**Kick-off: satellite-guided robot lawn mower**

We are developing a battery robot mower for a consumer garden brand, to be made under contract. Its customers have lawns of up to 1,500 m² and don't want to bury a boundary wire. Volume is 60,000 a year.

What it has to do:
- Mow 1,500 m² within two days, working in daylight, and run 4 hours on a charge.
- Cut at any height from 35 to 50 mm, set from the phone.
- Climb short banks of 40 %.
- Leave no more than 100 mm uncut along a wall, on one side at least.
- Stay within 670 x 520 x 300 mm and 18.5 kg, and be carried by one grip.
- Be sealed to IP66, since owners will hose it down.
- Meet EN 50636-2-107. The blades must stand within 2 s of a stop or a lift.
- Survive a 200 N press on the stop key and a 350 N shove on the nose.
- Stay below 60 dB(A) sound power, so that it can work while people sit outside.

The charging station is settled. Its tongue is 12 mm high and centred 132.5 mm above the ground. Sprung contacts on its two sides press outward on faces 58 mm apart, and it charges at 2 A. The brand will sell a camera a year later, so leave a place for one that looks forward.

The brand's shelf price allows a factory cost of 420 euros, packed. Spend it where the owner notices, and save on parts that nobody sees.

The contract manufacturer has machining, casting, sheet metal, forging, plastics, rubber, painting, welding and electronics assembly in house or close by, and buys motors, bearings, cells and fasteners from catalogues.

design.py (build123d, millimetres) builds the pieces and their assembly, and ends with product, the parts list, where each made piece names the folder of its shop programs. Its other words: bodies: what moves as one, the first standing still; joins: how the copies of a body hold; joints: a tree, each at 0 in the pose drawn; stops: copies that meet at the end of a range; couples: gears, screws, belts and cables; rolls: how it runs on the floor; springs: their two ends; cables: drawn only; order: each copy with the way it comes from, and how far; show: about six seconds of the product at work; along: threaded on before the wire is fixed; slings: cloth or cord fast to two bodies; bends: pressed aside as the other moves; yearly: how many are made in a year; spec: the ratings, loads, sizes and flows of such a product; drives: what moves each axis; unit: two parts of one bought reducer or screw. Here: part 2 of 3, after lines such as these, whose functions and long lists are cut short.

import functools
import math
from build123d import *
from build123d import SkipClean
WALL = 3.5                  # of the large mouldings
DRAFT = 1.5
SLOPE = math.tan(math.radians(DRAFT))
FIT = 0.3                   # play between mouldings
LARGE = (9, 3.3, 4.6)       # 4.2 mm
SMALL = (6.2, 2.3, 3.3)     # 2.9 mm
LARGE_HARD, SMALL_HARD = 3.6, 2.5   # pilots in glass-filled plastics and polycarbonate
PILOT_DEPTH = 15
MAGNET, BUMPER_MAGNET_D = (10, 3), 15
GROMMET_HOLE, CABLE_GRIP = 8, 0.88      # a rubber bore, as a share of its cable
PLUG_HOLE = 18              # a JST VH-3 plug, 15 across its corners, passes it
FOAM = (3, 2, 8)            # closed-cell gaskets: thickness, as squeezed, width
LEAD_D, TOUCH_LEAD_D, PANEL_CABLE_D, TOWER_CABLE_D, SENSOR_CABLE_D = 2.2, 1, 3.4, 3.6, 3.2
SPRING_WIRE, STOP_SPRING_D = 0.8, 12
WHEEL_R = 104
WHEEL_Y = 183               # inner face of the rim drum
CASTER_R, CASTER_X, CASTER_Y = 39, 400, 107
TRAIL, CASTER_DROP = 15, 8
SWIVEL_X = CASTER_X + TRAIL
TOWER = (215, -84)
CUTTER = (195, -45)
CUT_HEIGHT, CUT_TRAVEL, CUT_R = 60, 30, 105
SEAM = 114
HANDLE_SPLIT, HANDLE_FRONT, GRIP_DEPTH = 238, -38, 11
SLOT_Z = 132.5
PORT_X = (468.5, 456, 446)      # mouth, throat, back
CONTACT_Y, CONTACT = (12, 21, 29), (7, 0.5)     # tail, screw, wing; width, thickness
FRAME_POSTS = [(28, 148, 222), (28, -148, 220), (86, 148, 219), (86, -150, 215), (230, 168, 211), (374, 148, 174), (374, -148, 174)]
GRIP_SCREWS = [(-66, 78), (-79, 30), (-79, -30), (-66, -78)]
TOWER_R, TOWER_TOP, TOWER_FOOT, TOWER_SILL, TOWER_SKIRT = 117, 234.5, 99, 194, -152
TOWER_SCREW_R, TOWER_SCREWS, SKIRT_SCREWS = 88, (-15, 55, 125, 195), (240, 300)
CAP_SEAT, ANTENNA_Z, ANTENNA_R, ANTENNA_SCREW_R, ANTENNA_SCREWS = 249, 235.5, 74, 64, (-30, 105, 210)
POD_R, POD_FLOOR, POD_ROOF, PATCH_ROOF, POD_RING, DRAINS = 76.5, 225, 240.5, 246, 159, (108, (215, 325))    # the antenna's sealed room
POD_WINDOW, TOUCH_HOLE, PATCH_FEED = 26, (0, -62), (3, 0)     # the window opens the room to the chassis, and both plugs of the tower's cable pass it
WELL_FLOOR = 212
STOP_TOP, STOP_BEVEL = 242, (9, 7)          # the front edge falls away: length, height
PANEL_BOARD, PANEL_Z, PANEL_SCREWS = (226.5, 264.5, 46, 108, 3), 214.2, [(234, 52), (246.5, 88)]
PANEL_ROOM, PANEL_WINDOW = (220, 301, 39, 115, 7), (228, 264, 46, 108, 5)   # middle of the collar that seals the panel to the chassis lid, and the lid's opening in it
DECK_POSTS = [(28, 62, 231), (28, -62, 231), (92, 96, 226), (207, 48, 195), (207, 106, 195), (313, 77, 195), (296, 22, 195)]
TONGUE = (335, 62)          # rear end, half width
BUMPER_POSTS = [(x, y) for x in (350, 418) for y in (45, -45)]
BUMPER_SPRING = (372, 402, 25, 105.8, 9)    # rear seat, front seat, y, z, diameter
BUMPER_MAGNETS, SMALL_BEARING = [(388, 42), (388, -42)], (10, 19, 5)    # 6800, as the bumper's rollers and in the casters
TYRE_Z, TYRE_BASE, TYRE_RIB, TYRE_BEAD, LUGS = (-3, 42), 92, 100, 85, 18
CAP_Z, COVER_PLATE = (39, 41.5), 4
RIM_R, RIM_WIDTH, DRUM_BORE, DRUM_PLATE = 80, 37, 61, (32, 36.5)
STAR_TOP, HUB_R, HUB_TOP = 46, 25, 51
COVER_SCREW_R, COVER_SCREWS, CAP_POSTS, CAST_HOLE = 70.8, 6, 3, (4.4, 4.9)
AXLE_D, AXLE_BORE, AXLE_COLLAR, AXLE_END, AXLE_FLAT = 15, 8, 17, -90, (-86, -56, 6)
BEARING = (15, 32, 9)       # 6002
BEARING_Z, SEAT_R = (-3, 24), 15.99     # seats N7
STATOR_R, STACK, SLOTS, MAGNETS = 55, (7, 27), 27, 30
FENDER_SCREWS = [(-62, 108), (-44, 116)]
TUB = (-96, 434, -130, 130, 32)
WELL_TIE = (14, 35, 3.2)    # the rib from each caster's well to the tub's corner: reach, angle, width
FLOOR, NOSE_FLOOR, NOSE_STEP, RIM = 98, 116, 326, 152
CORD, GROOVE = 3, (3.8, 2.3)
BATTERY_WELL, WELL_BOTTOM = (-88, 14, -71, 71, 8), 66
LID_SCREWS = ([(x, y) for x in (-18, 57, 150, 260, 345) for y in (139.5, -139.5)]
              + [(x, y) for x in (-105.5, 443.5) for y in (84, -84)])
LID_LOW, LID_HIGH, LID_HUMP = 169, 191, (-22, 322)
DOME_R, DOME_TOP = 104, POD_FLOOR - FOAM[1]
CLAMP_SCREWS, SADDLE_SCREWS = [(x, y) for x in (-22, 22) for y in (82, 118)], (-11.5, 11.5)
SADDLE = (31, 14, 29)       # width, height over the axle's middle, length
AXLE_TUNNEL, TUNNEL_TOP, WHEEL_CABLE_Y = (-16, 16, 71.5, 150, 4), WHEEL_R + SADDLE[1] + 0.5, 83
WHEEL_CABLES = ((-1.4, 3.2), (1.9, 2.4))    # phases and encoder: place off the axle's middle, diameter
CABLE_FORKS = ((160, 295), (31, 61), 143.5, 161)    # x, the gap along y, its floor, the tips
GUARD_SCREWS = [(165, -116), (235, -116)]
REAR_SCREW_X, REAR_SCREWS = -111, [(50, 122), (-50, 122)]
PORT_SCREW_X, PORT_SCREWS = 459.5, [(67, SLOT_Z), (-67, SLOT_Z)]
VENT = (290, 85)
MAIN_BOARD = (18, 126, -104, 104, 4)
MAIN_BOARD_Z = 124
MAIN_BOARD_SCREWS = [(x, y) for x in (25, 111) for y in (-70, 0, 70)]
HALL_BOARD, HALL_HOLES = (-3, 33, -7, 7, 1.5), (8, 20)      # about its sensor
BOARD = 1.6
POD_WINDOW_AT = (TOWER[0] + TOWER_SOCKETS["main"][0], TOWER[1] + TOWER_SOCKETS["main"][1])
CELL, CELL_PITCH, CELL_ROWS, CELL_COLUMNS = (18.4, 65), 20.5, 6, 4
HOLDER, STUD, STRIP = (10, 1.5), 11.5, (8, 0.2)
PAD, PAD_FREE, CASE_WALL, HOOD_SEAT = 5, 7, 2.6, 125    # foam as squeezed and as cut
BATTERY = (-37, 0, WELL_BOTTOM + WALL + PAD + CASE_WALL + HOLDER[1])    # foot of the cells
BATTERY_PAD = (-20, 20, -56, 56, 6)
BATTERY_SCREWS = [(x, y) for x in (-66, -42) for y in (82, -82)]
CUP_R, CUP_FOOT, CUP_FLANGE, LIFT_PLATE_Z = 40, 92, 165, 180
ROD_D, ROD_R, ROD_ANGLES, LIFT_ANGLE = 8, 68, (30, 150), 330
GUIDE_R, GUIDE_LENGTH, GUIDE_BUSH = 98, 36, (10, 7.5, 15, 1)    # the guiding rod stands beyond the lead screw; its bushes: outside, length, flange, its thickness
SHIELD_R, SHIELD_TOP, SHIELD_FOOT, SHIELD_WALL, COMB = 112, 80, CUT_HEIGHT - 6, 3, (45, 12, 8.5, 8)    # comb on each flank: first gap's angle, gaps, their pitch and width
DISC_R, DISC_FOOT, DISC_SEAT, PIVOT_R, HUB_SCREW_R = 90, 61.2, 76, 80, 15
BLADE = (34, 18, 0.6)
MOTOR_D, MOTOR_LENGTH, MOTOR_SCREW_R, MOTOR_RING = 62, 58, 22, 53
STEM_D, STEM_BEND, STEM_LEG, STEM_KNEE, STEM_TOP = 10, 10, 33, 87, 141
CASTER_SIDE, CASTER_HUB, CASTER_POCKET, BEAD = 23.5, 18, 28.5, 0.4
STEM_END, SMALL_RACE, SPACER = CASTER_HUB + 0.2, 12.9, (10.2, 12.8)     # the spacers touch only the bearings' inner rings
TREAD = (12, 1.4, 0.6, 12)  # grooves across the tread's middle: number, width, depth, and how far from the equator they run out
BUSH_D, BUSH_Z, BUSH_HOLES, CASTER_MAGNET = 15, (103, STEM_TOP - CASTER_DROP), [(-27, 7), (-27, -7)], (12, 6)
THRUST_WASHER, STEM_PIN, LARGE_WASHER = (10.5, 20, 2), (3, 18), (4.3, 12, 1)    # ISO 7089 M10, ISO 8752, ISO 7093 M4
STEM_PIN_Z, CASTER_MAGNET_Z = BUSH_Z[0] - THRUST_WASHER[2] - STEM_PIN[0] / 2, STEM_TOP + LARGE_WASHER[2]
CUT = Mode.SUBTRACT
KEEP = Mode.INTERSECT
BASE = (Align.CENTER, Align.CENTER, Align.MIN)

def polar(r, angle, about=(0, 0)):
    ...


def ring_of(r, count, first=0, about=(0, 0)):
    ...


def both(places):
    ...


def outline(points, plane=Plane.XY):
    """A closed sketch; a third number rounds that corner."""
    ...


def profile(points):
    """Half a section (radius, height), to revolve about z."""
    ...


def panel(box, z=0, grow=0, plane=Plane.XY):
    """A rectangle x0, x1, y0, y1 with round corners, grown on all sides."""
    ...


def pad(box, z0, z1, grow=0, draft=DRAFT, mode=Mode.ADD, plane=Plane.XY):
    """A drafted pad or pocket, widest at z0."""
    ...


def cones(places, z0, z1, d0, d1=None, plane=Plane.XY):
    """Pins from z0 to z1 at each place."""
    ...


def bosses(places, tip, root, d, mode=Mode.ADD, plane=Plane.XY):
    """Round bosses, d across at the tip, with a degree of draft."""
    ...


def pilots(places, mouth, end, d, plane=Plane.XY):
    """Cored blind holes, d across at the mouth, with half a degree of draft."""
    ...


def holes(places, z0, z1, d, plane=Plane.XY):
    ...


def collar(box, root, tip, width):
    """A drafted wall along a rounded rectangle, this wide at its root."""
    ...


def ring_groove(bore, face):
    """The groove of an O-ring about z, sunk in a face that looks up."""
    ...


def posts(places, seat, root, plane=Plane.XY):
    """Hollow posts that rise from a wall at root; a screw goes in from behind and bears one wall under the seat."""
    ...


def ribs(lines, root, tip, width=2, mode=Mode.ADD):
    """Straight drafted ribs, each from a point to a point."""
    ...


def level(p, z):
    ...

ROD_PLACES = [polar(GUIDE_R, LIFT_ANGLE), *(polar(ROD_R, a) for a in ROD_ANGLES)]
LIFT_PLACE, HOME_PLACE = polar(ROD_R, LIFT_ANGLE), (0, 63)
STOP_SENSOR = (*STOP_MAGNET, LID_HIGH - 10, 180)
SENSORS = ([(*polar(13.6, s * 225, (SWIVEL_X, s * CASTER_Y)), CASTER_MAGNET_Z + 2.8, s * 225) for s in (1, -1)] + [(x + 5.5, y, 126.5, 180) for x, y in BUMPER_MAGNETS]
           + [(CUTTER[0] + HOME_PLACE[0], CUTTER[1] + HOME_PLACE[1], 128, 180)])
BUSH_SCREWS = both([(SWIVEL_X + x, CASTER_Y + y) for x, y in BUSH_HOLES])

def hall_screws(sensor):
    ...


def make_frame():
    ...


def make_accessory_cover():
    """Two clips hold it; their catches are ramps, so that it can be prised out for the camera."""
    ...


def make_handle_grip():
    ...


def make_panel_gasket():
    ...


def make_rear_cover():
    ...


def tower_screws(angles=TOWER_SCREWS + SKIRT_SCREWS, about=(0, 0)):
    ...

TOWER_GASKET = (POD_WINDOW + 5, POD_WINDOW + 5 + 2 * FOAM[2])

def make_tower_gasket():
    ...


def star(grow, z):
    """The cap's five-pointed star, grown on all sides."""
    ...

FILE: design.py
def make_wheel_cap():
    z0, z1 = CAP_Z
    places = ring_of(COVER_SCREW_R, CAP_POSTS, 30)
    with BuildPart() as room:
        loft([star(3, z0), star(-1, STAR_TOP - 2.5)], ruled=True)
        add(cones([(0, 0)], STAR_TOP - 3, HUB_TOP - 2.5, 2 * HUB_R - 2.6, 2 * HUB_R - 4.6))
        bosses(places, 5, HUB_TOP, LARGE[0] - 0.4, CUT)
    with BuildPart() as cap:
        revolve(profile([(0, z0), (TYRE_BEAD - 0.8, z0), (TYRE_BEAD - 0.85, z1 - 0.7), (TYRE_BEAD - 1.6, z1), (0, z1)]))    # room for the gate's stub
        loft([star(4, z1), star(0, STAR_TOP)], ruled=True)
        fillet(cap.faces().sort_by(Axis.Z)[-1].edges(), 3)
        revolve(profile([(0, STAR_TOP), (HUB_R + 1, STAR_TOP), (HUB_R, HUB_TOP, 1), (0, HUB_TOP)]))
        add(room.part, mode=CUT)
        bosses(places, 5, z0 + 0.01, LARGE[0] - 0.4)
        pilots(places, 5, z0, LARGE[1] + 0.05)
    return cap.part


def spoke(angle, radii, *levels):
    """A radial rib between two radii; each level is a height and the half width there."""
    across, ends = Vector(*polar(1, angle + 90)), [Vector(*polar(r, angle)) for r in radii]
    add(Solid.make_loft([Wire.make_polygon([level(ends[i] + across * (s * half), z) for i, s in ((0, -1), (1, -1), (1, 1), (0, 1))]) for z, half in levels], ruled=True))


def make_rim_drum():
    """The motor's bell inside the rim, tied to it by a web and six ribs."""
    plate, face = DRUM_PLATE
    seat, width = BEARING_Z[1], BEARING[2]
    with BuildPart() as drum:
        revolve(profile([(DRUM_BORE + 2.7, 0), (TYRE_BEAD - 1, 0), (TYRE_BEAD - 1.1, 3), (RIM_R + 0.3, 3), (RIM_R - 0.3, RIM_WIDTH), (RIM_R - 3.3, RIM_WIDTH), (RIM_R - 4.3, 5, 0.8),
                         (DRUM_BORE + 4.7, 5, 0.8), (DRUM_BORE + 3.7, face, 2), (21, face), (19, face + 2), (0, face + 2), (0, seat + width + 2), (12.9, seat + width + 2), (13.1, seat + width),
                         (SEAT_R, seat + width), (SEAT_R, seat + 1.5), (SEAT_R + 0.5, seat + 1), (19.7, seat + 1), (20, plate), (DRUM_BORE - 3, plate, 1), (DRUM_BORE - 2.8, STACK[1] + 1.5),
                         (DRUM_BORE, STACK[1] + 1.5), (DRUM_BORE, 2.1), (DRUM_BORE + 0.5, 1.6), (DRUM_BORE + 2.7, 1.6)]))
        for a in range(0, 360, 60):
            spoke(a, (DRUM_BORE + 2.5, RIM_R - 2), (4, 1.8), (face - 3, 0.9))
            spoke(a + 15, (DRUM_BORE + 2.5, RIM_R - 2), (4, 4.8), (11, 4.4))
        holes(ring_of(COVER_SCREW_R, COVER_SCREWS, 15), -1, 12, 4)
        add(cones(ring_of(COVER_SCREW_R, CAP_POSTS, 30), -1, 6, *CAST_HOLE), mode=CUT)
    return drum.part


def cover_holes():
    add(cones(ring_of(COVER_SCREW_R, COVER_SCREWS, 15), 1, -5, *CAST_HOLE), mode=CUT)
    add(cones(ring_of(COVER_SCREW_R, CAP_POSTS, 30), 1, -5, 9.3, 9.8), mode=CUT)     # the cap's screws are reached through these


def make_motor_cover():
    seat, width = BEARING_Z[0], BEARING[2]
    with BuildPart() as cover:
        revolve(profile([(13, -10.5), (13.5, -11), (18.6, -11), (19, -COVER_PLATE), (DRUM_BORE - 0.4, -COVER_PLATE), (DRUM_BORE - 0.1, -8), (DRUM_BORE + 2.3, -8), (DRUM_BORE + 2.6, -COVER_PLATE), (79, -COVER_PLATE), (79.3, -8), (81.8, -8), (82, 0),
                         (DRUM_BORE - 0.03, 0), (DRUM_BORE - 0.03, 4), (DRUM_BORE - 0.53, 4.5), (DRUM_BORE - 3.2, 4.5), (DRUM_BORE - 3.5, 0, 1), (20, 0, 1), (19.7, seat + width - 1),
                         (SEAT_R + 0.5, seat + width - 1), (SEAT_R, seat + width - 1.5), (SEAT_R, seat), (13, seat)]))
        for a in range(0, 360, 30):
            spoke(a, (17, DRUM_BORE + 1), (-3.2, 1.5), (-7.5, 1.2))
        cover_holes()
    return cover.part


def axle_profile():
    r, collar, end = AXLE_D / 2, AXLE_COLLAR / 2 + 0.02, BEARING_Z[1] + BEARING[2]
    start, stop = BEARING_Z[0] + BEARING[2], BEARING_Z[1] - 0.2     # the wheel floats a little on its collar
    return [(r - 0.8, AXLE_END), (r, AXLE_END + 0.8), (r, start), (collar, start), (collar, stop - 0.5), (collar - 0.3, stop), (r, stop), (r, end - 0.8), (r - 0.8, end)]


AXLE_WINDOW = (10.5, 8, 6)      # the leads' way out of the axle: middle, length, width


def make_axle():
    start, end, flat = AXLE_FLAT
    with BuildPart() as axle:
        revolve(profile([(AXLE_BORE / 2, AXLE_END), *axle_profile(), (AXLE_BORE / 2, BEARING_Z[1] + BEARING[2])]))
        extrude(outline([(-10, start), (-flat, start), (-flat, end), (-10, end)], Plane.YZ), 10, both=True, mode=CUT)
        with BuildSketch(Plane.XZ):
            with Locations((0, AXLE_WINDOW[0])):
                SlotOverall(*AXLE_WINDOW[1:], rotation=90)
        extrude(amount=10, mode=CUT)
    return axle.part


def make_lead_sleeve():
    """It lines the axle's window."""
    middle, length, width = AXLE_WINDOW
    with BuildPart() as sleeve:
        with BuildSketch(Plane.XZ.offset(AXLE_BORE / 2)):
            with Locations((0, middle)):
                SlotOverall(length, width, rotation=90)
                SlotOverall(length - 0.8, width - 0.8, rotation=90, mode=CUT)
        extrude(amount=6)
    return sleeve.part


def make_axle_plug():
    """It seals the axle's inner end round both cables."""
    with BuildPart() as plug:
        add(cones([(0, 0)], AXLE_END, AXLE_END + 10, AXLE_BORE + 0.9))
        for y, d in WHEEL_CABLES:
            holes([(0, y)], AXLE_END, AXLE_END + 10, d * CABLE_GRIP)
    return plug.part


CLAMP_T, CLAMP_Y = 4, WHEEL_Y + (AXLE_FLAT[0] + AXLE_FLAT[1]) / 2
CLAMP = [(s * x, y, r) for s in (1, -1) for x, y, r in [(13.5, -14.8, 2.5), (13.5, -38.5, 4), (30.5, -38.5, 4), (30.5, 14.8, 4)][::s]]
CLAMP_HOLES = [(x, y - CLAMP_Y, 4.8) for x, y in CLAMP_SCREWS] + [(x, 0, 4.8) for x in SADDLE_SCREWS]


def make_axle_clamp():
    """It lies in the axle's flat, and is seated on the tub's floor. Its four screws stand far apart, and take no part in the grip on the axle."""
    with BuildPart() as clamp:
        extrude(outline(CLAMP), CLAMP_T)
        for x, y, d in CLAMP_HOLES:
            holes([(x, y)], -1, CLAMP_T + 1, d)
    return clamp.part


def saddle_section():
    """About the axle: a V-seat, and legs that end short of the clamp, so that the screws squeeze the axle between metal."""
    (width, top, _), r, foot = SADDLE, AXLE_D / 2, FIT - AXLE_FLAT[2]
    vee = r * math.sqrt(2)
    half = [(vee - r - 0.4, r + 0.4), (r + 0.2, vee - r - 0.2), (r + 0.2, foot), (width / 2, foot), (width / 2, top - 1.5), (width / 2 - 1.5, top)]
    return half + [(-x, z) for x, z in half[::-1]]


def make_axle_saddle():
    with BuildPart() as saddle:
        extrude(outline(saddle_section(), Plane.XZ), SADDLE[2] / 2, both=True)
        holes([(x, 0) for x in SADDLE_SCREWS], FIT - AXLE_FLAT[2], 10 - AXLE_FLAT[2], 4)
        holes([(x, 0) for x in SADDLE_SCREWS], 0, SADDLE[1], 3.3)
    return saddle.part


def make_stator():
    with BuildPart() as stator:
        with BuildSketch(Plane.XY.offset(STACK[0])):
            Circle(38)
            with PolarLocations(45, SLOTS):
                Rectangle(17, 5.2)
            with PolarLocations(STATOR_R - 1.1, SLOTS):
                Rectangle(2, 10.2)
            Circle(31.5, mode=CUT)
        extrude(amount=STACK[1] - STACK[0])
        revolve(profile([(AXLE_COLLAR / 2, 15.5), (31.6, 15.5), (31.6, 18.5), (13, 18.5), (13, 23), (AXLE_COLLAR / 2, 23)]))
        holes(ring_of(22, 4, 45), 15, 19, 12)
    return stator.part


def make_stator_winding():
    with BuildPart() as winding:
        for k in range(SLOTS):
            tooth = Plane(origin=(0, 0, (STACK[0] + STACK[1]) / 2), x_dir=(*polar(1, k * 360 / SLOTS + 90), 0), z_dir=(*polar(1, k * 360 / SLOTS), 0))
            with BuildSketch(tooth.offset(39), mode=Mode.PRIVATE) as coil:
                RectangleRounded(8.9, STACK[1] - STACK[0] + 7, 3)
                Rectangle(5.2, STACK[1] - STACK[0], mode=CUT)
            extrude(coil.sketch, 13.4)
        revolve(profile([(35, STACK[0] - 3.2), (40, STACK[0] - 3.2), (40, STACK[0] - 1), (35, STACK[0] - 1)]))     # the star point and links
    return winding.part


def make_magnet_ring():
    with BuildPart() as ring:
        with BuildSketch(Plane.XY.offset(STACK[0] - 1.5)):
            Circle(DRUM_BORE - 0.05)
            Circle(DRUM_BORE - 2.9, mode=CUT)
            with PolarLocations(STATOR_R + 2, MAGNETS):
                Rectangle(2.8, 10.6)
        extrude(amount=STACK[1] - STACK[0] + 3)
    return ring.part


def tube(bore, outside, z0, z1):
    with BuildPart() as part:
        with BuildSketch(Plane.XY.offset(z0)):
            Circle(outside / 2)
            if bore:
                Circle(bore / 2, mode=CUT)
        extrude(amount=z1 - z0)
    return part.part


def make_encoder_ring():
    with BuildPart() as ring:
        revolve(profile([(19.85, 27), (24, 27), (24, DRUM_PLATE[0]), (20.05, DRUM_PLATE[0])]))
    return ring.part


def make_encoder_reader():
    with BuildPart() as reader:
        extrude(panel((24.8, 30.4, -6, 6, 1), 18.5), 12)
    return reader.part


def make_axle_seal():
    with BuildPart() as seal:
        revolve(profile([(7.5, 0), (13.1, 0), (13.1, 7), (11.6, 7), (11.6, 1.5), (9, 1.5), (9, 5.5), (7.5, 5.5)]))
    return seal.part


def o_ring(bore, cord):
    with BuildPart() as ring:
        Torus((bore + cord) / 2, cord / 2)
    return ring.part


# ---------------------------------------------------------------- caster
def ball_band(r, z0, z1):
    """Half the section of a ball between two heights."""
    with BuildSketch(Plane.XZ) as band:
        Circle(r)
        with Locations((0, z0)):
            Rectangle(r + 1, z1 - z0, align=(Align.MIN, Align.MIN), mode=KEEP)
    return band.sketch


def make_caster_half():
    """Two of these are welded at the equator; each one's peg enters the other's socket."""
    floor, pegs, (_, seat, width), (count, groove, depth, reach) = CASTER_HUB - 2.6, [(20, 0), (-20, 0)], SMALL_BEARING, TREAD
    with BuildPart() as grooves:
        for a in range(count):
            spoke((a + 0.5) * 360 / count, (CASTER_POCKET, CASTER_R + 1), (-1, groove / 2), (reach + 1, groove / 2 + 0.2))
        rim = math.sqrt(CASTER_R ** 2 - reach ** 2)
        revolve(profile([(0, -2), (CASTER_R - depth, -2), (CASTER_R - depth, 0), (rim + 0.1, reach), (rim + 0.1, reach + 2), (0, reach + 2)]), mode=CUT)
    with BuildPart() as room:
        revolve(ball_band(CASTER_R - 2.8, 0, CASTER_HUB))
        add(cones([(0, 0)], floor, CASTER_SIDE, 2 * CASTER_POCKET + 3.2, 2 * CASTER_POCKET + 3.6), mode=CUT)
        add(cones([(0, 0)], 0, CASTER_SIDE, seat + 4, seat + 5.4), mode=CUT)
        ribs([(polar(5, a), polar(40, a)) for a in range(0, 360, 60)], CASTER_HUB, 0, 2, CUT)
        bosses(pegs, 0, CASTER_SIDE, 5.6, CUT)
    with BuildPart() as half:
        revolve(ball_band(CASTER_R, 0, CASTER_SIDE))
        add(room.part, mode=CUT)
        revolve(profile([(0, CASTER_HUB), (CASTER_POCKET - 0.1, CASTER_HUB), (CASTER_POCKET, CASTER_SIDE - 1.8), (CASTER_POCKET - BEAD, CASTER_SIDE - 1.8),
                         (CASTER_POCKET - BEAD + 0.1, CASTER_SIDE), (0, CASTER_SIDE)]), mode=CUT)
        add(cones([(0, 0)], 0, CASTER_HUB, seat - 1.7, seat - 2.3), mode=CUT)
        holes([(0, 0)], CASTER_HUB - width, CASTER_HUB, seat - 0.08)
        add(cones([(0, 0)], CASTER_HUB - 2.1, CASTER_HUB, seat - 0.08, seat + 0.3), mode=CUT)
        add(grooves.part, mode=CUT)
        pilots(pegs[:1], 0, 10, 2.8)
        pilots(pegs[1:], CASTER_HUB, 3, 2.6)
        add(cones(pegs[1:], 0, -3, 2.6, 2.4))
    return half.part


def make_caster_cap():
    with BuildPart() as cap:
        revolve(ball_band(CASTER_R, CASTER_SIDE, CASTER_R))
        revolve(profile([(0, CASTER_HUB + 1.5), (CASTER_POCKET - 0.6, CASTER_HUB + 1.5), (CASTER_POCKET - 0.05, CASTER_SIDE - 1.85), (CASTER_POCKET - BEAD - 0.05, CASTER_SIDE - 1.85),
                         (CASTER_POCKET - BEAD, CASTER_SIDE), (0, CASTER_SIDE)]))
        with BuildPart(mode=CUT):
            revolve(ball_band(CASTER_R - 2.2, CASTER_HUB, CASTER_R))
            add(cones([(0, 0)], CASTER_HUB, CASTER_R, 2 * CASTER_POCKET - 4.4, 2 * CASTER_POCKET - 5.4), mode=KEEP)
    return cap.part


def stem_path():
    """From the wheel's outer side, up past its inner side and over it to the swivel axis."""
    return [(-TRAIL, -STEM_END, CASTER_R), (-TRAIL, STEM_LEG, CASTER_R), (-TRAIL, STEM_LEG, STEM_KNEE), (0, 0, STEM_KNEE), (0, 0, STEM_TOP)]


def make_caster_stem():
    with BuildPart() as stem:
        with BuildLine() as path:
            FilletPolyline(*stem_path(), radius=STEM_BEND)
        with BuildSketch(Plane(stem_path()[0], z_dir=(0, 1, 0))):
            Circle(STEM_D / 2)
        sweep(path=path.line)
        for end in (Plane(stem_path()[-1], z_dir=(0, 0, -1)), Plane(stem_path()[0], z_dir=(0, 1, 0))):
            holes([(0, 0)], 0, 10, 4, end)
            holes([(0, 0)], 0, 11.5, 3.3, end)
        holes([(0, STEM_PIN_Z)], -STEM_D, STEM_D, STEM_PIN[0], Plane.XZ)     # across the way of travel, where a knock bends the stem least
    return stem.part


def make_caster_bush():
    """Its foot is the swivel's thrust face, and stands on a washer on the stem's pin. Its top stops the stem's drop."""
    z0, z1 = BUSH_Z
    with BuildPart() as bush:
        extrude(outline([(12, 11, 9), (-33, 13, 5), (-33, -13, 5), (12, -11, 9)], Plane.XY.offset(NOSE_FLOOR - WALL)), WALL)
        revolve(profile([(0, z0), (BUSH_D / 2 + 0.6, z0), (BUSH_D / 2 + 0.8, NOSE_FLOOR - WALL), (BUSH_D / 2, NOSE_FLOOR), (BUSH_D / 2 - 0.16, z1 - 0.5), (BUSH_D / 2 - 0.6, z1), (0, z1)]))
        for end in BUSH_Z:
            add(cones([(0, 0)], NOSE_FLOOR - WALL, end, STEM_D + 0.2, STEM_D + 0.2 + abs(end - NOSE_FLOOR + WALL) * 0.018), mode=CUT)
        holes(BUSH_HOLES, NOSE_FLOOR - 4, NOSE_FLOOR + 1, LARGE[2])
    return bush.part


def make_caster_magnet():
    """It touches nothing but its washer and its screw."""
    d, height = CASTER_MAGNET
    with BuildPart() as magnet:
        revolve(profile([(2.15, 0), (d / 2, 0), (d / 2, height), (4.5, height), (4.5, height - 0.5), (2.15, height - 2.85)]))
    return magnet.part


# ---------------------------------------------------------------- chassis
FLANGE = (RIM - GROOVE[1] - WALL, RIM - GROOVE[1])
CORD_LINE = 0.5     # the gasket's middle, outside the tub's wall


def tub_body(depth=0, top=RIM):
    """The tub as a solid, depth under its skin."""
    with BuildPart() as body:
        pad(TUB, top, FLOOR + depth, grow=(top - RIM) * SLOPE - depth)
        extrude(outline([(NOSE_STEP - 1 - depth, FLOOR - 1), (460, FLOOR - 1), (460, NOSE_FLOOR + depth), (NOSE_STEP - depth, NOSE_FLOOR + depth)], Plane.XZ), 150, both=True, mode=CUT)
        pad(BATTERY_WELL, FLOOR + 4, WELL_BOTTOM + depth, grow=-depth)
        for s in (1, -1):
            x0, x1, y0, y1, r = AXLE_TUNNEL
            pad((x0, x1, *sorted((s * y0, s * y1)), r), FLOOR - 1, TUNNEL_TOP + depth, grow=depth, draft=1, mode=CUT)
    return body.part


def ears(places, z0, z1, d=12):
    """Lugs that reach in from each place to the tub's flange."""
    for x, y in places:
        reach = (x - d / 2, x + d / 2, *sorted((y + math.copysign(d / 2, y), math.copysign(TUB[3] - 1, y)))) if abs(y) > TUB[3] else \
            (*sorted((x + math.copysign(d / 2, x), TUB[1] - 1 if x > 0 else TUB[0] + 1)), y - d / 2, y + d / 2)
        pad((*reach, 4.5), z0, z1, draft=0)


@functools.cache
def make_chassis_tub():
    inside, nose = FLOOR + WALL, NOSE_FLOOR + WALL
    rods = [(CUTTER[0] + x, CUTTER[1] + y) for x, y in ROD_PLACES]
    swivels = both([(SWIVEL_X, CASTER_Y)])
    well_top, rollers = CASTER_MAGNET_Z + CASTER_MAGNET[1] + 1.5, SEAM - WALL
    with BuildPart() as tub:
        add(tub_body(0, FLANGE[1]))
        pad(TUB, FLANGE[1], FLANGE[0], grow=4.2)
        pad(TUB, FLANGE[1], RIM, grow=4.2)
        ears(LID_SCREWS, *FLANGE)
        with BuildSketch(Plane.XY.offset(FLANGE[1])):
            add(panel(TUB, 0, CORD_LINE + GROOVE[0] / 2))
            add(panel(TUB, 0, CORD_LINE - GROOVE[0] / 2), mode=CUT)
        extrude(amount=3, mode=CUT)
        add(tub_body(WALL + 0.2, RIM + 1), mode=CUT)
        bosses(LID_SCREWS, RIM, FLANGE[1] - 1, LARGE[0])
        holes(LID_SCREWS, FLANGE[0] - 1, RIM + 1, LARGE[2])
        # closed bosses for the screws from below
        ribs([((x, y), (x * 2, y)) for x, y in both(CLAMP_SCREWS)], inside - 0.5, inside + 11, 2)
        low = both(CLAMP_SCREWS + FENDER_SCREWS) + GUARD_SCREWS
        for places, seat, floor in ((low, FLOOR, inside), (BUSH_SCREWS, NOSE_FLOOR, nose), (BUMPER_POSTS, rollers, nose)):
            bosses(places, seat + PILOT_DEPTH + 2.5, floor - 1, LARGE[0] - 0.4)
            if places is BUMPER_POSTS:
                add(cones(places, seat, floor - 1, SMALL_BEARING[0]))
                bosses(places, seat + SMALL_BEARING[2], floor - 1, SMALL_BEARING[0] + 2.4)
            pilots(places, seat, seat + PILOT_DEPTH, LARGE_HARD)
        ribs([((TONGUE[0] + 2, y), (424, y)) for y in (58, 10, -10, -58)], NOSE_FLOOR + 1, SEAM + FIT, 3)      # the bumper slides under these
        # cutter opening with its collar, and the sockets of the guide rods
        add(cones([CUTTER], inside - 1, inside + 10, 2 * CUP_R + 9.2, 2 * CUP_R + 8.8))
        add(cones([CUTTER], FLOOR, inside + 10, 2 * CUP_R + 3.6, 2 * CUP_R + 3), mode=CUT)
        rod_seat = LIFT_PLATE_Z - GUIDE_LENGTH - CUT_TRAVEL
        bosses(rods, rod_seat, inside - 1, 14)
        holes(rods, rod_seat, inside + 1, ROD_D - 0.06)
        # blind wells for the casters, each tied to the wall
        bosses(swivels, well_top + WALL, nose - 1, BUSH_D + 4.4)
        ribs(zip(swivels, both([polar(*WELL_TIE[:2], swivels[0])])), nose - 0.5, FLANGE[0], WELL_TIE[2])
        add(cones(swivels, NOSE_FLOOR, well_top, BUSH_D + 0.15, BUSH_D - 0.45), mode=CUT)
        for places, top, boss, pilot in ((MAIN_BOARD_SCREWS, MAIN_BOARD_Z, LARGE[0], LARGE_HARD), (BATTERY_SCREWS, HOOD_SEAT, LARGE[0], LARGE_HARD),
                                         *((hall_screws(s), s[2], SMALL[0], SMALL_HARD) for s in SENSORS)):
            floor = nose if places[0][0] > NOSE_STEP else inside
            bosses(places, top, floor - 1, boss - 0.4)
            pilots(places, top, min(floor, top - 8.6), pilot)
        # forks that keep the harness from the cutter
        xs, (y0, y1), rest, tip = CABLE_FORKS
        ribs([((x, y0 - 3), (x, y1 + 3)) for x in xs], inside - 0.5, rest, 2.6)
        ribs([((x, a), (x, a + 8)) for x in xs for a in (y0 - 7, y1 - 1)], inside - 0.5, tip, 3.2)
        ribs([((x, -126), (x, 126)) for x in (45, 90)] + [((x, 40), (x, 126)) for x in (160, 230)] + [((295, -126), (295, 60))]
             + [((45, y), (NOSE_STEP - 2, y)) for y in (42, 105)] + [((45, y), (125, y)) for y in (-35, -100)], inside - 0.5, inside + 10, 2.4)
        # bosses for the rear cover and the charging port, and the cables' holes
        for places, face, wall in ((REAR_SCREWS, REAR_SCREW_X, TUB[0] + 2), (PORT_SCREWS, PORT_SCREW_X, TUB[1] - 2)):
            bosses(places, face, wall, LARGE[0] - 0.4, plane=Plane.YZ)
            pilots(places, face, wall - math.copysign(1.5, wall - face), LARGE_HARD, Plane.YZ)
        holes([(y, SLOT_Z) for y in (CONTACT_Y[0], -CONTACT_Y[0])], TUB[1] - 5, TUB[1] + 1, GROMMET_HOLE, Plane.YZ)
        holes(both([(0, WHEEL_CABLE_Y)]), TUNNEL_TOP - 1, TUNNEL_TOP + 4, PLUG_HOLE)
        holes([VENT], FLOOR - 1, inside + 1, 12)
    return tub.part


def make_main_gasket():
    with BuildPart() as gasket:
        path = panel(TUB, FLANGE[1] + CORD / 2, CORD_LINE).wire()
        with BuildSketch(Plane(path @ 0, z_dir=path % 0)):
            Circle(CORD / 2)
        sweep(path=path)
    return gasket.part


def lid_body(depth=0):
    """The lid's hump and the dome under the tower, depth under their skin."""
    rear, front = LID_HUMP
    with BuildPart() as body:
        extrude(outline([(-120, RIM - 2), (460, RIM - 2), (460, LID_LOW - depth), (front + 22 - depth * 0.4, LID_LOW - depth), (front - depth * 0.4, LID_HIGH - depth),
                         (rear + depth * 0.4, LID_HIGH - depth), (rear - 22 + depth * 0.4, LID_LOW - depth), (-120, LID_LOW - depth)], Plane.XZ), 150, both=True)
        add(cones([TOWER], LID_LOW, DOME_TOP - depth, 2 * (DOME_R - depth), 2 * (DOME_R - depth - 2)))
        pad(TUB, RIM - depth / 2, TOWER_TOP, grow=-depth - 0.2, mode=KEEP)
    return body.part


@functools.cache
def make_chassis_lid():
    top = RIM + WALL
    with BuildPart() as stiffeners:
        ribs([((x, -135), (x, 135)) for x in (5, 60)] + [((x, 30), (x, 135)) for x in (140, 220, 270)] + [((-15, 40), (315, 40))], LID_HIGH - 2, LID_HIGH - 14, 2.4)
        ribs([((x, -135), (x, 135)) for x in (-65, 360)], LID_LOW - 2, LID_LOW - 9, 2.4)
        add(lid_body(WALL / 2), mode=KEEP)
    with BuildPart() as lid:
        pad(TUB, RIM, top, grow=4.2)
        ears(LID_SCREWS, RIM, top)
        ears([p[:2] for p in FRAME_POSTS], RIM, top, 21)
        add(lid_body())
        for x, y, z in FRAME_POSTS:
            ribs([((x, math.copysign(TUB[3] - 2, y)), (x, y))], top - 1, min(z - 6, LID_HIGH - 4) if x < LID_HUMP[1] else LID_LOW - 3, 2.6)
        add(lid_body(WALL), mode=CUT)
        add(stiffeners.part)
        for x, y, z in FRAME_POSTS:
            posts([(x, y)], z, RIM + 1.5)
        for x, y, z in DECK_POSTS:
            posts([(x, y)], z, LID_HIGH - 1.5)
        bosses(LID_SCREWS, RIM + PILOT_DEPTH, top - 1, LARGE[0] - 0.4)
        pilots(LID_SCREWS, RIM, RIM + PILOT_DEPTH + 0.1, LARGE_HARD)
        posts(tower_screws(TOWER_SCREWS, TOWER), TOWER_TOP - WALL, DOME_TOP - 1.5)
        # windows to the panel's and the antenna's rooms, with the lips that place their gaskets
        collar((*(v + s * (FOAM[2] / 2 + 1.2) for v, s in zip(PANEL_ROOM, (1, -1, 1, -1))), 2.5), LID_HIGH - 0.5, LID_HIGH + 1.2, 2)
        pad(PANEL_WINDOW, LID_HIGH + 0.5, LID_HIGH - WALL - 0.5, mode=CUT)
        bosses([POD_WINDOW_AT], DOME_TOP + 1.2, DOME_TOP - 1, TOWER_GASKET[0] - 0.5)
        holes([POD_WINDOW_AT], DOME_TOP - 4, DOME_TOP + 2, POD_WINDOW)
        bosses(hall_screws(STOP_SENSOR), STOP_SENSOR[2], LID_HIGH - 2, SMALL[0] - 0.4)
        pilots(hall_screws(STOP_SENSOR), STOP_SENSOR[2], STOP_SENSOR[2] + 8.6, SMALL_HARD)
    return lid.part


def grommet(cables, hole=GROMMET_HOLE, wall=WALL):
    """The wall lies from z = 0 up, and the small lip is pushed through it. Each cable has its place along x, and its diameter."""
    r, grip = hole / 2, 0.17 + 0.035 * hole
    with BuildPart() as rubber:
        revolve(profile([(0, -1.5), (r - 0.1, -1.5), (r + grip + 0.4, 0), (r + grip, 0), (r + grip, wall), (r + 1.5, wall), (r + 1.5, wall + 1.5), (0, wall + 1.5)]))
        for x, d in cables:
            holes([(x, 0)], -2, wall + 2, d * CABLE_GRIP)
    return rubber.part


def make_vent():
    with BuildPart() as vent:
        revolve(profile([(0, -5), (8.5, -5, 1), (8.5, 0), (6, 0), (6, WALL + 0.2), (6.35, WALL + 0.2), (5.7, 8), (4, 8), (4, -2), (0, -2)]))
    return vent.part


# ---------------------------------------------------------------- battery, about the foot of its cells
def cell_place(column, row):
    return (column - (CELL_COLUMNS - 1) / 2) * CELL_PITCH, (row - (CELL_ROWS - 1) / 2) * CELL_PITCH


PACK = (-CELL_COLUMNS * CELL_PITCH / 2 - 1.5, CELL_COLUMNS * CELL_PITCH / 2 + 1.5, -CELL_ROWS * CELL_PITCH / 2 - 1.5, CELL_ROWS * CELL_PITCH / 2 + 1.5, 11)
PACK_TOP = CELL[1] + HOLDER[1] + PAD


def make_cell():
    """The insulating ring on its shoulder is level with the flat positive pole, so the holders' studs bear on both ends alike."""
    d, length = CELL
    with BuildPart() as cell:
        revolve(profile([(0, 0), (d / 2 - 0.4, 0), (d / 2, 0.5), (d / 2, length - 0.5), (d / 2 - 0.4, length), (5.5, length), (5.5, length - 1), (4.2, length - 1), (4.2, length), (0, length)]))
    return cell.part


def make_cell_holder():
    """A grid of pockets; studs at its nodes stop the cells, and the strips lie between the studs."""
    depth, stud = HOLDER
    nodes = [cell_place(c + 0.5, r + 0.5) for c in range(CELL_COLUMNS - 1) for r in range(CELL_ROWS - 1)]
    edge = [cell_place(c + 0.5, r + 0.5) for c in range(-1, CELL_COLUMNS) for r in range(-1, CELL_ROWS) if (c in (-1, CELL_COLUMNS - 1)) != (r in (-1, CELL_ROWS - 1))]
    with BuildPart() as holder:
        pad(PACK, 0, depth, draft=1)
        add(cones([cell_place(c, r) for c in range(CELL_COLUMNS) for r in range(CELL_ROWS)], 0, depth, CELL[0] + 0.05, CELL[0] + 0.3), mode=CUT)
        with BuildSketch():
            with Locations(*nodes, *edge):
                Rectangle(STUD, STUD)
            add(panel(PACK), mode=KEEP)
        extrude(amount=-stud)
        add(cones(nodes, -stud, depth, 6, 6.4), mode=CUT)
        add(cones(edge, 0, depth, 5.6, 6), mode=CUT)
    return holder.part


def cell_strip(columns, rows):
    width, t = STRIP
    half = (rows - 1) * CELL_PITCH / 2 + width / 2
    with BuildPart() as strip:
        with BuildSketch():
            RectangleRounded((columns - 1) * CELL_PITCH + width, 2 * half, 2)
            if rows > 1:
                with GridLocations(CELL_PITCH, 0, 2, 1):
                    RectangleRounded(CELL_PITCH - width, CELL_PITCH - width, 1, mode=CUT)
        extrude(amount=t)
    return strip.part


def make_link_strip():
    return cell_strip(3, 2)


def make_end_strip():
    """Its tab reaches over the empty pocket, and takes the lead away from the cells."""
    return cell_strip(4, 1)


def make_battery_pad():
    with BuildPart() as foam:
        extrude(panel(BATTERY_PAD), PAD_FREE)
    return foam.part


PACK_SEAM, PACK_OUTLET, TONGUE_HEIGHT = HOOD_SEAT - BATTERY[2], cell_place(CELL_COLUMNS - 1, 3), 1.5


def make_battery_case():
    """The pack's lower half; the cover is welded onto its tongue."""
    with BuildPart() as case:
        pad(PACK, PACK_SEAM, -HOLDER[1] - CASE_WALL, grow=1 + CASE_WALL, draft=0.6)
        fillet(case.faces().sort_by(Axis.Z)[0].edges(), 2)
        pad(PACK, PACK_SEAM, PACK_SEAM + TONGUE_HEIGHT, grow=2.2)
        pad(PACK, PACK_SEAM + TONGUE_HEIGHT, -HOLDER[1], grow=1, draft=0.6, mode=CUT)
    return case.part

def make_battery_cover():
    screws = [(x - BATTERY[0], y) for x, y in BATTERY_SCREWS]
    with BuildPart() as hood:
        pad(PACK, PACK_SEAM, PACK_TOP + CASE_WALL, grow=1 + CASE_WALL)
        pad((-37, 3, -89, 89, 6), PACK_SEAM, PACK_SEAM + WALL)
        pad(PACK, PACK_SEAM, PACK_TOP, grow=1, mode=CUT)
        pad(PACK, PACK_SEAM, PACK_SEAM + TONGUE_HEIGHT + 0.1, grow=2.3, mode=CUT)
        holes(screws, PACK_SEAM - 1, PACK_SEAM + 4, LARGE[2])
        holes([PACK_OUTLET], PACK_TOP - 1, PACK_TOP + 3, PLUG_HOLE)
    return hood.part


PROTECTION = (-11, 11, -44, 44, 2)


def make_protection_board():
    with BuildPart() as board:
        extrude(panel(PROTECTION), BOARD)
        extrude(panel((-9, 9, -40, -3, 1), BOARD), 2.4)
        extrude(panel((-9, 9, 24, 40, 1), BOARD), 2.4)
    return board.part


# ---------------------------------------------------------------- cutter, about the spindle
MOTOR_SCREWS, SHIELD_SCREWS, SHIELD_GATE = ring_of(MOTOR_SCREW_R, 3), ring_of(MOTOR_SCREW_R, 3, 60), polar(16, 150)
GUIDE_SEATS = (LIFT_PLATE_Z - GUIDE_LENGTH + 1.5, LIFT_PLATE_Z - 1.5)


def make_motor_cup():
    """The blade motor's carrier: a ribbed barrel under a flange with three sleeves and the lead screw's nut."""
    floor, top, neck = CUP_FOOT + WALL, CUP_FLANGE + WALL, CUP_FLANGE - 12
    sleeve, crest, (bush, length, _, flange) = (LIFT_PLATE_Z - GUIDE_LENGTH, LIFT_PLATE_Z), top + 8.5, GUIDE_BUSH
    guide, free, slotted = ROD_PLACES
    with BuildPart() as cup:
        with BuildSketch(Plane.XY.offset(CUP_FLANGE)):
            Circle(50)
            for place, width in [(p, 18) for p in (free, slotted, HOME_PLACE)] + [(guide, 20), (LIFT_PLACE, 30)]:
                with Locations(Location((place[0] / 2, place[1] / 2), math.degrees(math.atan2(place[1], place[0])))):
                    SlotCenterToCenter(math.hypot(*place), width)
        extrude(amount=WALL)
        revolve(profile([(0, CUP_FOOT), (CUP_R - 3.6, CUP_FOOT, 2), (CUP_R - 2.2, neck - 3), (CUP_R - 0.2, neck), (CUP_R, CUP_FLANGE - 2), (CUP_R + 1.1, CUP_FLANGE - 2), (CUP_R + 1.1, CUP_FLANGE), (0, CUP_FLANGE)]))
        for a in range(0, 360, 30):
            ribs([(polar(CUP_R - 5, a), polar(CUP_R - 0.4, a))], neck + 0.5, CUP_FOOT + 5, 3)
        for end, way, seat in zip(sleeve, (1, -1), GUIDE_SEATS):
            bosses([free, slotted], end, CUP_FLANGE + 1.75 - way * 0.75, 13.4)
            bosses([guide], seat, CUP_FLANGE + 1.75 - way * 0.75, 15.4)
        ribs([(polar(CUP_R - 2, a), polar(ROD_R - 5, a)) for a in ROD_ANGLES], top - 1, top + 6.5, 2.6)
        ribs([(polar(CUP_R - 4, LIFT_ANGLE + s * 19), polar(GUIDE_R - 2, LIFT_ANGLE + s * 3)) for s in (1, 0, -1)], top - 1, crest - 0.5, 2.6)
        bosses([LIFT_PLACE], crest, top - 1, 14.6)
        bosses(nut_screws(), crest, top - 1, SMALL[0] - 0.4)
        revolve(profile([(0, floor), (CUP_R - 6.5, floor, 1), (CUP_R - 5.1, neck - 2), (CUP_R - 3.1, neck + 1), (CUP_R - 2.6, crest + 1), (0, crest + 1)]), mode=CUT)
        # Two bushes on the rod beyond the lead screw guide the cup, so that the screw's pull eases them. The far rod stops its turning, in a slot; the third has room.
        for end, way, seat in zip(sleeve, (1, -1), GUIDE_SEATS):
            add(cones([guide], CUP_FLANGE, seat, ROD_D + 1, ROD_D + 1.4), mode=CUT)
            holes([guide], seat, seat + way * (length - flange + 0.3), bush - 0.06)
            add(cones([free], CUP_FLANGE, end, ROD_D + 1, ROD_D + 1.4), mode=CUT)
            for z, play in ((CUP_FLANGE, 0.2), (end, 0.6)):
                with BuildSketch(Plane((*slotted, z))):
                    SlotCenterToCenter(0.8, ROD_D + play, rotation=LIFT_ANGLE)
            loft(ruled=True, mode=CUT)
        add(cones([LIFT_PLACE], CUP_FLANGE, crest + 1, 10.4, 10.7), mode=CUT)
        pilots(nut_screws(), CUP_FLANGE, crest + 0.1, SMALL_HARD)
        holes([HOME_PLACE], CUP_FLANGE - 1, top + 1, MAGNET[0] - 2)
        holes([HOME_PLACE], CUP_FLANGE + 1, top + 1, MAGNET[0] + 0.2)
        ring_groove(MOTOR_RING, floor)
        holes([(0, 0)], CUP_FOOT - 1, floor + 1, 26.2)
        holes(MOTOR_SCREWS + SHIELD_SCREWS, CUP_FOOT - 1, floor + 1, 4.5)
        holes([SHIELD_GATE], CUP_FOOT - 1, CUP_FOOT + 0.7, 8)     # room for the stub of the shield's sprue
    return cup.part


def make_guide_bush():
    outside, length, flange, t = GUIDE_BUSH
    with BuildPart() as bush:
        revolve(profile([(ROD_D / 2 + 0.04, t), (flange / 2, t), (flange / 2, 0), (outside / 2, 0), (outside / 2, t + 0.5 - length), (outside / 2 - 0.3, t - length), (ROD_D / 2 + 0.04, t - length)]))
    return bush.part


SHIELD_DISH = (36, 50)


def shield_body(depth=0):
    """The shield as a solid, depth under its upper skin."""
    (inner, outer), lean = SHIELD_DISH, (SHIELD_TOP - SHIELD_FOOT) * math.tan(math.radians(3))
    with BuildPart() as body:
        revolve(profile([(0, SHIELD_FOOT - depth), (SHIELD_R + lean - depth * 0.9, SHIELD_FOOT - depth), (SHIELD_R - depth, SHIELD_TOP - depth, 4.5 - depth), (outer - depth * 0.4, SHIELD_TOP - depth, 3 + depth),
                         (inner - depth * 0.4, CUP_FOOT - depth, 4.5 - depth), (0, CUP_FOOT - depth)]))
    return body.part


def make_blade_shield():
    """It rises and falls with the cutter. On both flanks a comb, too close for a finger, reaches under the blades; the grass comes in at the front, and the clippings leave at the rear."""
    first, count, pitch, gap = COMB
    last, root = first + (count - 1) * pitch, SHIELD_TOP - 8
    with BuildPart() as shield:
        add(shield_body())
        add(shield_body(SHIELD_WALL), mode=CUT)
        for a in (s * (first + k * pitch) for s in (1, -1) for k in range(count)):
            extrude(outline([(-gap / 2 - 1, SHIELD_FOOT - 1), (gap / 2 + 1, SHIELD_FOOT - 1), (gap / 2 - 1, root, 2), (1 - gap / 2, root, 2)],
                            Plane(polar(SHIELD_R, a), x_dir=polar(1, a + 90), z_dir=polar(1, a))), 8, both=True, mode=CUT)
        for a in (first, last):
            half = abs(polar(SHIELD_R, a)[1])
            extrude(outline([(-half - 1, SHIELD_FOOT - 1), (half + 1, SHIELD_FOOT - 1), (half - 1, root), (1 - half, root)], Plane.YZ), SHIELD_R + 5, dir=(math.copysign(1, 90 - a), 0, 0), mode=CUT)
        holes([(0, 0)], SHIELD_TOP, CUP_FOOT + 1, 23)
        holes(SHIELD_SCREWS, SHIELD_TOP, CUP_FOOT + 1, 4.5)
        holes(MOTOR_SCREWS, SHIELD_TOP, CUP_FOOT + 1, 9)
        pilots([(sum(SHIELD_DISH) / 2 - 1, 0)], CUP_FOOT + 1, SHIELD_TOP - 5, 14)      # the key reaches the hub's set screw through it
    return shield.part


def nut_screws():
    return ring_of(8, 2, LIFT_ANGLE + 90, LIFT_PLACE)


def bellows_line():
    """The inside of the bellows, from the tub's collar to the cup's neck."""
    collar, z0, z1 = CUP_R + 4.3, FLOOR + 14, CUP_FLANGE - 10
    folds = [(collar + (7 if k % 2 else 0), z0 + (z1 - z0) * k / 6) for k in range(6)]
    return [(collar, FLOOR + WALL + 1), *folds, (CUP_R - 0.3, z1 + 1), (CUP_R - 0.3, CUP_FLANGE - 2.1)]


def make_bellows():
    line = bellows_line()
    with BuildPart() as bellows:
        revolve(profile(line + [(r + 1.6, z) for r, z in line[::-1]]))
    return bellows.part


def cable_tie(bore):
    with BuildPart() as tie:
        add(tube(bore, bore + 2.2, 0, 3.6))
        extrude(panel((bore / 2 + 0.6, bore / 2 + 5, -3, 3, 0.6), -0.6), 4.8)
    return tie.part


ROD_LENGTH = LIFT_PLATE_Z - FLOOR - WALL - 1


def make_guide_rod():
    """Its foot is knurled where the tub grips it."""
    with BuildPart() as rod:
        revolve(profile([(0, 0), (ROD_D / 2 - 0.6, 0), (ROD_D / 2, 0.6), (ROD_D / 2, ROD_LENGTH - 0.4), (ROD_D / 2 - 0.4, ROD_LENGTH), (0, ROD_LENGTH)]))
        holes([(0, 0)], ROD_LENGTH, ROD_LENGTH - 9, 4)
        holes([(0, 0)], ROD_LENGTH, ROD_LENGTH - 12, 3.3)
    return rod.part


LIFT_PLATE = [(94, -59, 6), (94, -12, 6), (66, 43, 8), (-75, 43, 8), (-15, -59, 7)]
STEPPER = (42.3, 34, 31, 22)    # NEMA 17: side, length, pitch of the screws, pilot
STEPPER_SCREWS = [(x * STEPPER[2] / 2, y * STEPPER[2] / 2) for x in (1, -1) for y in (1, -1)]
LIFT_PLATE_HOLES = ([(*p, 4.5) for p in ROD_PLACES] + [(*LIFT_PLACE, STEPPER[3] + 0.2), (0, 0, 56)]
                    + [(LIFT_PLACE[0] + x, LIFT_PLACE[1] + y, 3.4) for x, y in STEPPER_SCREWS])


def make_lift_plate():
    with BuildPart() as plate:
        extrude(outline(LIFT_PLATE), 2)
        for x, y, d in LIFT_PLATE_HOLES:
            holes([(x, y)], -1, 3, d)
    return plate.part


def make_lift_motor():
    side, length, _, pilot = STEPPER
    with BuildPart() as motor:
        Box(side, side, length, align=BASE)
        chamfer(motor.edges().filter_by(Axis.Z), 4.5)
        add(cones([(0, 0)], 0, -2, pilot))
        extrude(panel((-8, 8, side / 2 - 1, side / 2 + 5, 0.5), length - 10), 9)    # its socket
        holes([(0, 0)], -2, 20, 8.1)
        holes(STEPPER_SCREWS, 0, 5, 3)
    return motor.part


def make_lift_nut():
    with BuildPart() as nut:
        revolve(profile([(4, -5), (5.1, -5), (5.1, -3.5), (11, -3.5), (11, 0), (5.1, 0), (5.1, 10), (4, 10)]))
        holes(ring_of(8, 4, LIFT_ANGLE), -4, 1, 3.5)
    return nut.part


def make_blade_motor():
    with BuildPart() as motor:
        revolve(profile([(5.05, -2.5), (13, -2.5), (13, 0), (MOTOR_D / 2, 0, 1), (MOTOR_D / 2, MOTOR_LENGTH, 2), (0, MOTOR_LENGTH), (0, 50), (5.05, 50)]))
        holes(MOTOR_SCREWS + SHIELD_SCREWS, 0, 8, 4)
    return motor.part


HUB_TOP_Z, HUB_FOOT_Z, SET_SCREW_Z = CUP_FOOT - 1, DISC_SEAT - 3, DISC_SEAT + 10
SHAFT_END = HUB_FOOT_Z + 0.5 - CUP_FOOT - WALL


def make_blade_motor_shaft():
    """A screw in its tapped end draws the hub against the shoulder; the flat takes the set screw."""
    with BuildPart() as shaft:
        revolve(profile([(0, SHAFT_END), (3.6, SHAFT_END), (4, SHAFT_END + 0.4), (4, HUB_TOP_Z - CUP_FOOT - WALL), (5, HUB_TOP_Z - CUP_FOOT - WALL), (5, 49.9), (0, 49.9)]))
        extrude(panel((3.5, 5, -4, 4, 0.5), SHAFT_END), 16, mode=CUT)
        holes([(0, 0)], SHAFT_END, SHAFT_END + 11, 4)
    return shaft.part


def hub_profile():
    return [(6.5, HUB_FOOT_Z), (7, HUB_FOOT_Z + 0.5), (7, DISC_SEAT), (19.5, DISC_SEAT), (20, DISC_SEAT + 0.5), (20, DISC_SEAT + 7), (10, DISC_SEAT + 7), (10, HUB_TOP_Z - 0.5), (9.5, HUB_TOP_Z)]


def make_disc_hub():
    with BuildPart() as hub:
        revolve(profile([(4.01, HUB_FOOT_Z), *hub_profile(), (4.01, HUB_TOP_Z)]))
        holes(ring_of(HUB_SCREW_R, 3, 60), DISC_SEAT, DISC_SEAT + 7, 4)
        holes([(0, SET_SCREW_Z)], 0, 11, 4, Plane.YZ)
    return hub.part


def make_blade_disc():
    top, pivots = DISC_FOOT + WALL, ring_of(PIVOT_R, 3)
    with BuildPart() as disc:
        revolve(profile([(7.1, DISC_SEAT - WALL), (26, DISC_SEAT - WALL, 2), (38, DISC_FOOT, 3), (DISC_R - 0.4, DISC_FOOT, 3), (DISC_R, DISC_FOOT + 9), (DISC_R - 2.4, DISC_FOOT + 9),
                         (DISC_R - 2.8, top, 1), (39.2, top, 1), (27.2, DISC_SEAT, 3), (7.1, DISC_SEAT)]))
        bosses(pivots, DISC_FOOT + 9, top - 1, 10.4)
        ribs([(polar(33.5, a), polar(DISC_R - 1.2, a)) for a in range(30, 360, 60)], top - 0.5, DISC_FOOT + 7, 2)
        holes(pivots, DISC_FOOT, DISC_FOOT + 9, 5)
        holes(ring_of(HUB_SCREW_R, 3, 60), DISC_SEAT - 4, DISC_SEAT + 1, 4.5)
    return disc.part


BLADE_TIP, BLADE_BEVEL, BLADE_HOLE = CUT_R - PIVOT_R - 0.3, 20, 6.3
RELIEF = (3.1, 1.4)     # of the blade screw's thread: diameter, length


def blade_outline():
    length, width, _ = BLADE
    return [(BLADE_TIP - length, -width / 2, 4), (BLADE_TIP, -width / 2, 0.5), (BLADE_TIP, width / 2, 0.5), (BLADE_TIP - length, width / 2, 4)]


def make_blade():
    _, width, t = BLADE
    run = (t + 0.1) / math.tan(math.radians(BLADE_BEVEL))
    with BuildPart() as blade:
        extrude(outline(blade_outline()), t)
        holes([(0, 0)], -1, 1, BLADE_HOLE)
        for s in (1, -1):
            extrude(outline([(s * width / 2, 0.05), (s * (width / 2 - run), t + 0.15), (s * (width / 2 + 1), t + 0.15), (s * (width / 2 + 1), 0.05)], Plane.YZ), 40, both=True, mode=CUT)
    return blade.part


def make_blade_screw():
    """Its shoulder seats on the disc's insert at z = 0, so that the blade swings free."""
    shoulder = DISC_FOOT - CUT_HEIGHT
    with BuildPart() as screw:
        revolve(profile([(0, -7.5), (1.6, -7.5), (2, -7), (2, -RELIEF[1]), (RELIEF[0] / 2, -RELIEF[1]), (RELIEF[0] / 2, 0), (3, 0), (3, shoulder), (5, shoulder), (5, shoulder + 2.6, 1), (0, shoulder + 2.6)]))
        with BuildSketch(Plane.XY.offset(shoulder + 2.6)):
            RegularPolygon(1.5, 6, major_radius=False)
        extrude(amount=-2, mode=CUT)
    return screw.part


# ---------------------------------------------------------------- bare boards, each with its underside on z = 0
def bare_board(shape, screws, d):
    with BuildPart() as board:
        extrude(shape, BOARD)
        holes(screws, -1, 2, d)
    return board.part


def make_main_board():
    return bare_board(panel(MAIN_BOARD), MAIN_BOARD_SCREWS, 4.5)


def make_panel_board():
    return bare_board(panel(PANEL_BOARD), PANEL_SCREWS, 3.2)


def make_hall_board():
    return bare_board(panel(HALL_BOARD), [(x, 0) for x in HALL_HOLES], 3.2)


def make_antenna_board():
    with BuildPart() as board:
        add(bare_board(Face(Wire.make_circle(ANTENNA_R)), [polar(ANTENNA_SCREW_R, a) for a in ANTENNA_SCREWS], 3.2))
        holes([PATCH_FEED], -1, 2, 1)
    return board.part


def make_patch_antenna():
    with BuildPart() as patch:
        extrude(panel((-18, 18, -18, 18, 4)), 4)
        extrude(panel((-12.5, 12.5, -12.5, 12.5, 3), 4), 4)
        add(cones([PATCH_FEED], 0, -3, 0.8))
    return patch.part


# ---------------------------------------------------------------- standard screws
def pan_screw(d, length, head, height, point):
    with BuildPart() as screw:
        revolve(profile([(0, -length), (d / 2 - point * 0.5, -length), (d / 2, point - length), (d / 2, 0), (head / 2, 0), (head / 2, height * 0.5), (head * 0.32, height), (0, height)]))
        with BuildSketch(Plane.XY.offset(height)):
            Rectangle(d, d * 0.22)
            Rectangle(d * 0.22, d)
        extrude(amount=-height * 0.6, mode=CUT)
    return screw.part


def tapping_screw(d, length):
    return pan_screw(d, length, d * 1.9, d * 0.83, d * 0.8)


def machine_screw(d, length):
    return pan_screw(d, length, {3: 5.6, 4: 8}[d], {3: 2.4, 4: 3.1}[d], 0.5)


def countersunk_screw(length):
    with BuildPart() as screw:
        revolve(profile([(0, -length), (1.6, -length), (2, 0.4 - length), (2, -2.48), (4.48, 0), (0, 0)]))
        with BuildSketch():
            RegularPolygon(1.25, 6, major_radius=False)
        extrude(amount=-1.7, mode=CUT)
    return screw.part


# ---------------------------------------------------------------- places
UP, DOWN, FORE, AFT, LEFT, RIGHT = [0, 0, 1], [0, 0, -1], [1, 0, 0], [-1, 0, 0], [0, 1, 0], [0, -1, 0]
SIDES = (-1, 1)     # right, left
FLIP = Rot(180, 0, 0)
AT_TOWER, AT_CUTTER, AT_BATTERY = Pos(*TOWER), Pos(*CUTTER), Pos(*BATTERY)
WHEELS = [Plane((0, s * WHEEL_Y, WHEEL_R), x_dir=(-s, 0, 0), z_dir=(0, s, 0)).location for s in SIDES]
SWIVELS = [Pos(SWIVEL_X, s * CASTER_Y) for s in SIDES]
CASTERS = [Pos(CASTER_X, s * CASTER_Y, CASTER_R) * Rot(90, 0, 0) for s in SIDES]
CLAMPS = [Pos(0, s * CLAMP_Y) * Rot(0, 0, 90 - 90 * s) for s in SIDES]
PIVOTS = [AT_CUTTER * Rot(0, 0, a) * Pos(PIVOT_R, 0) for a in (0, 120, 240)]
CELLS = [(c, r) for r in range(CELL_ROWS) for c in range(CELL_COLUMNS - 1)]
CONTACTS = [Plane((PORT_X[2], s * CONTACT_Y[1], SLOT_Z), x_dir=(0, s, 0), z_dir=FORE).location for s in SIDES]
SENSOR_PLACES = [Location((x, y, z), a) for x, y, z, a in SENSORS] + [Location(STOP_SENSOR[:3], STOP_SENSOR[3]) * FLIP]
STOP_SPRING_LENGTH = STOP_TOP - 2.5 - WELL_FLOOR


def screws(places, z, head=DOWN):
    """Screws whose heads bear at z (or at x, if they lie) and face that way."""
    return [Plane((*p[:2], z) if head[2] else (z, *p), z_dir=head).location for p in places]


def on_pack(column, row, z):
    return AT_BATTERY * Pos(*cell_place(column, row), z)


def make_bumper_spring():
    return tube(BUMPER_SPRING[4] - 2 * SPRING_WIRE, BUMPER_SPRING[4], 0, BUMPER_SPRING[1] - BUMPER_SPRING[0])


def make_stop_spring():
    return tube(STOP_SPRING_D - 2 * SPRING_WIRE, STOP_SPRING_D, 0, STOP_SPRING_LENGTH)


if __name__ == "__main__":
    large, long, small = tapping_screw(4.2, 16), tapping_screw(4.2, 22), tapping_screw(2.9, 9.5)
    m4x8, m4x10, m4x12, m3x6 = machine_screw(4, 8), machine_screw(4, 10), machine_screw(4, 12), machine_screw(3, 6)
    inner_ring, outer_ring = tube(BEARING[0], 20.4, 0, BEARING[2]), tube(20.4, BEARING[1], 0, BEARING[2])
    magnet, sealing_washer, large_washer = tube(0, MAGNET[0], 0, MAGNET[1]), tube(4.2, 8.5, -1, 0), tube(*LARGE_WASHER[:2], -LARGE_WASHER[2], 0)
    caster_bearings = [c * Pos(0, 0, z) for c in CASTERS for z in (CASTER_HUB - SMALL_BEARING[2], -CASTER_HUB)]
    cell, holder, link, end = make_cell(), make_cell_holder(), make_link_strip(), make_end_strip()
    half, blade, blade_screw, rod, hall, foam = make_caster_half(), make_blade(), make_blade_screw(), make_guide_rod(), make_hall_board(), make_battery_pad()

    def copies(piece, places):
        return [place * piece for place in places]

    assembly = Compound(children=[
        make_chassis_tub(),  # Chassis tub-1
        make_main_gasket(),  # Main gasket-1
        make_chassis_lid(),  # Chassis lid-1
        *copies(large, screws(LID_SCREWS, FLANGE[0])),  # Lid screw
        Pos(*VENT, FLOOR) * make_vent(),  # Vent-1
        *copies(grommet(WHEEL_CABLES, PLUG_HOLE), [Pos(0, s * WHEEL_CABLE_Y, TUNNEL_TOP + WALL + 0.1) * Rot(0, 0, 90 * s) * FLIP for s in SIDES]),  # Wheel grommet
        *copies(grommet([(0, LEAD_D)]), [Pos(TUB[1] - WALL - 0.6, s * CONTACT_Y[0], SLOT_Z) * Rot(0, 90 + DRAFT, 0) for s in SIDES]),  # Grommet
        AT_TOWER * Pos(*TOUCH_HOLE, POD_FLOOR) * grommet([(0, TOUCH_LEAD_D)]),  # Touch grommet-1
        Pos(0, 0, LID_HIGH) * make_panel_gasket(),  # Panel gasket-1
        Pos(*POD_WINDOW_AT, DOME_TOP) * make_tower_gasket(),  # Tower gasket-1
        make_frame(),  # Frame-1
        *copies(large, [screws([p], p[2] - WALL)[0] for p in FRAME_POSTS]),  # Frame screw
        make_handle_grip(),  # Handle grip-1
        *copies(large, screws(GRIP_SCREWS, HANDLE_SPLIT + 4 - WALL)),  # Grip screw
        make_accessory_cover(),  # Accessory cover-1
        make_rear_cover(),  # Rear cover-1
        *copies(large, screws(REAR_SCREWS, REAR_SCREW_X - WALL, AFT)),  # Rear screw
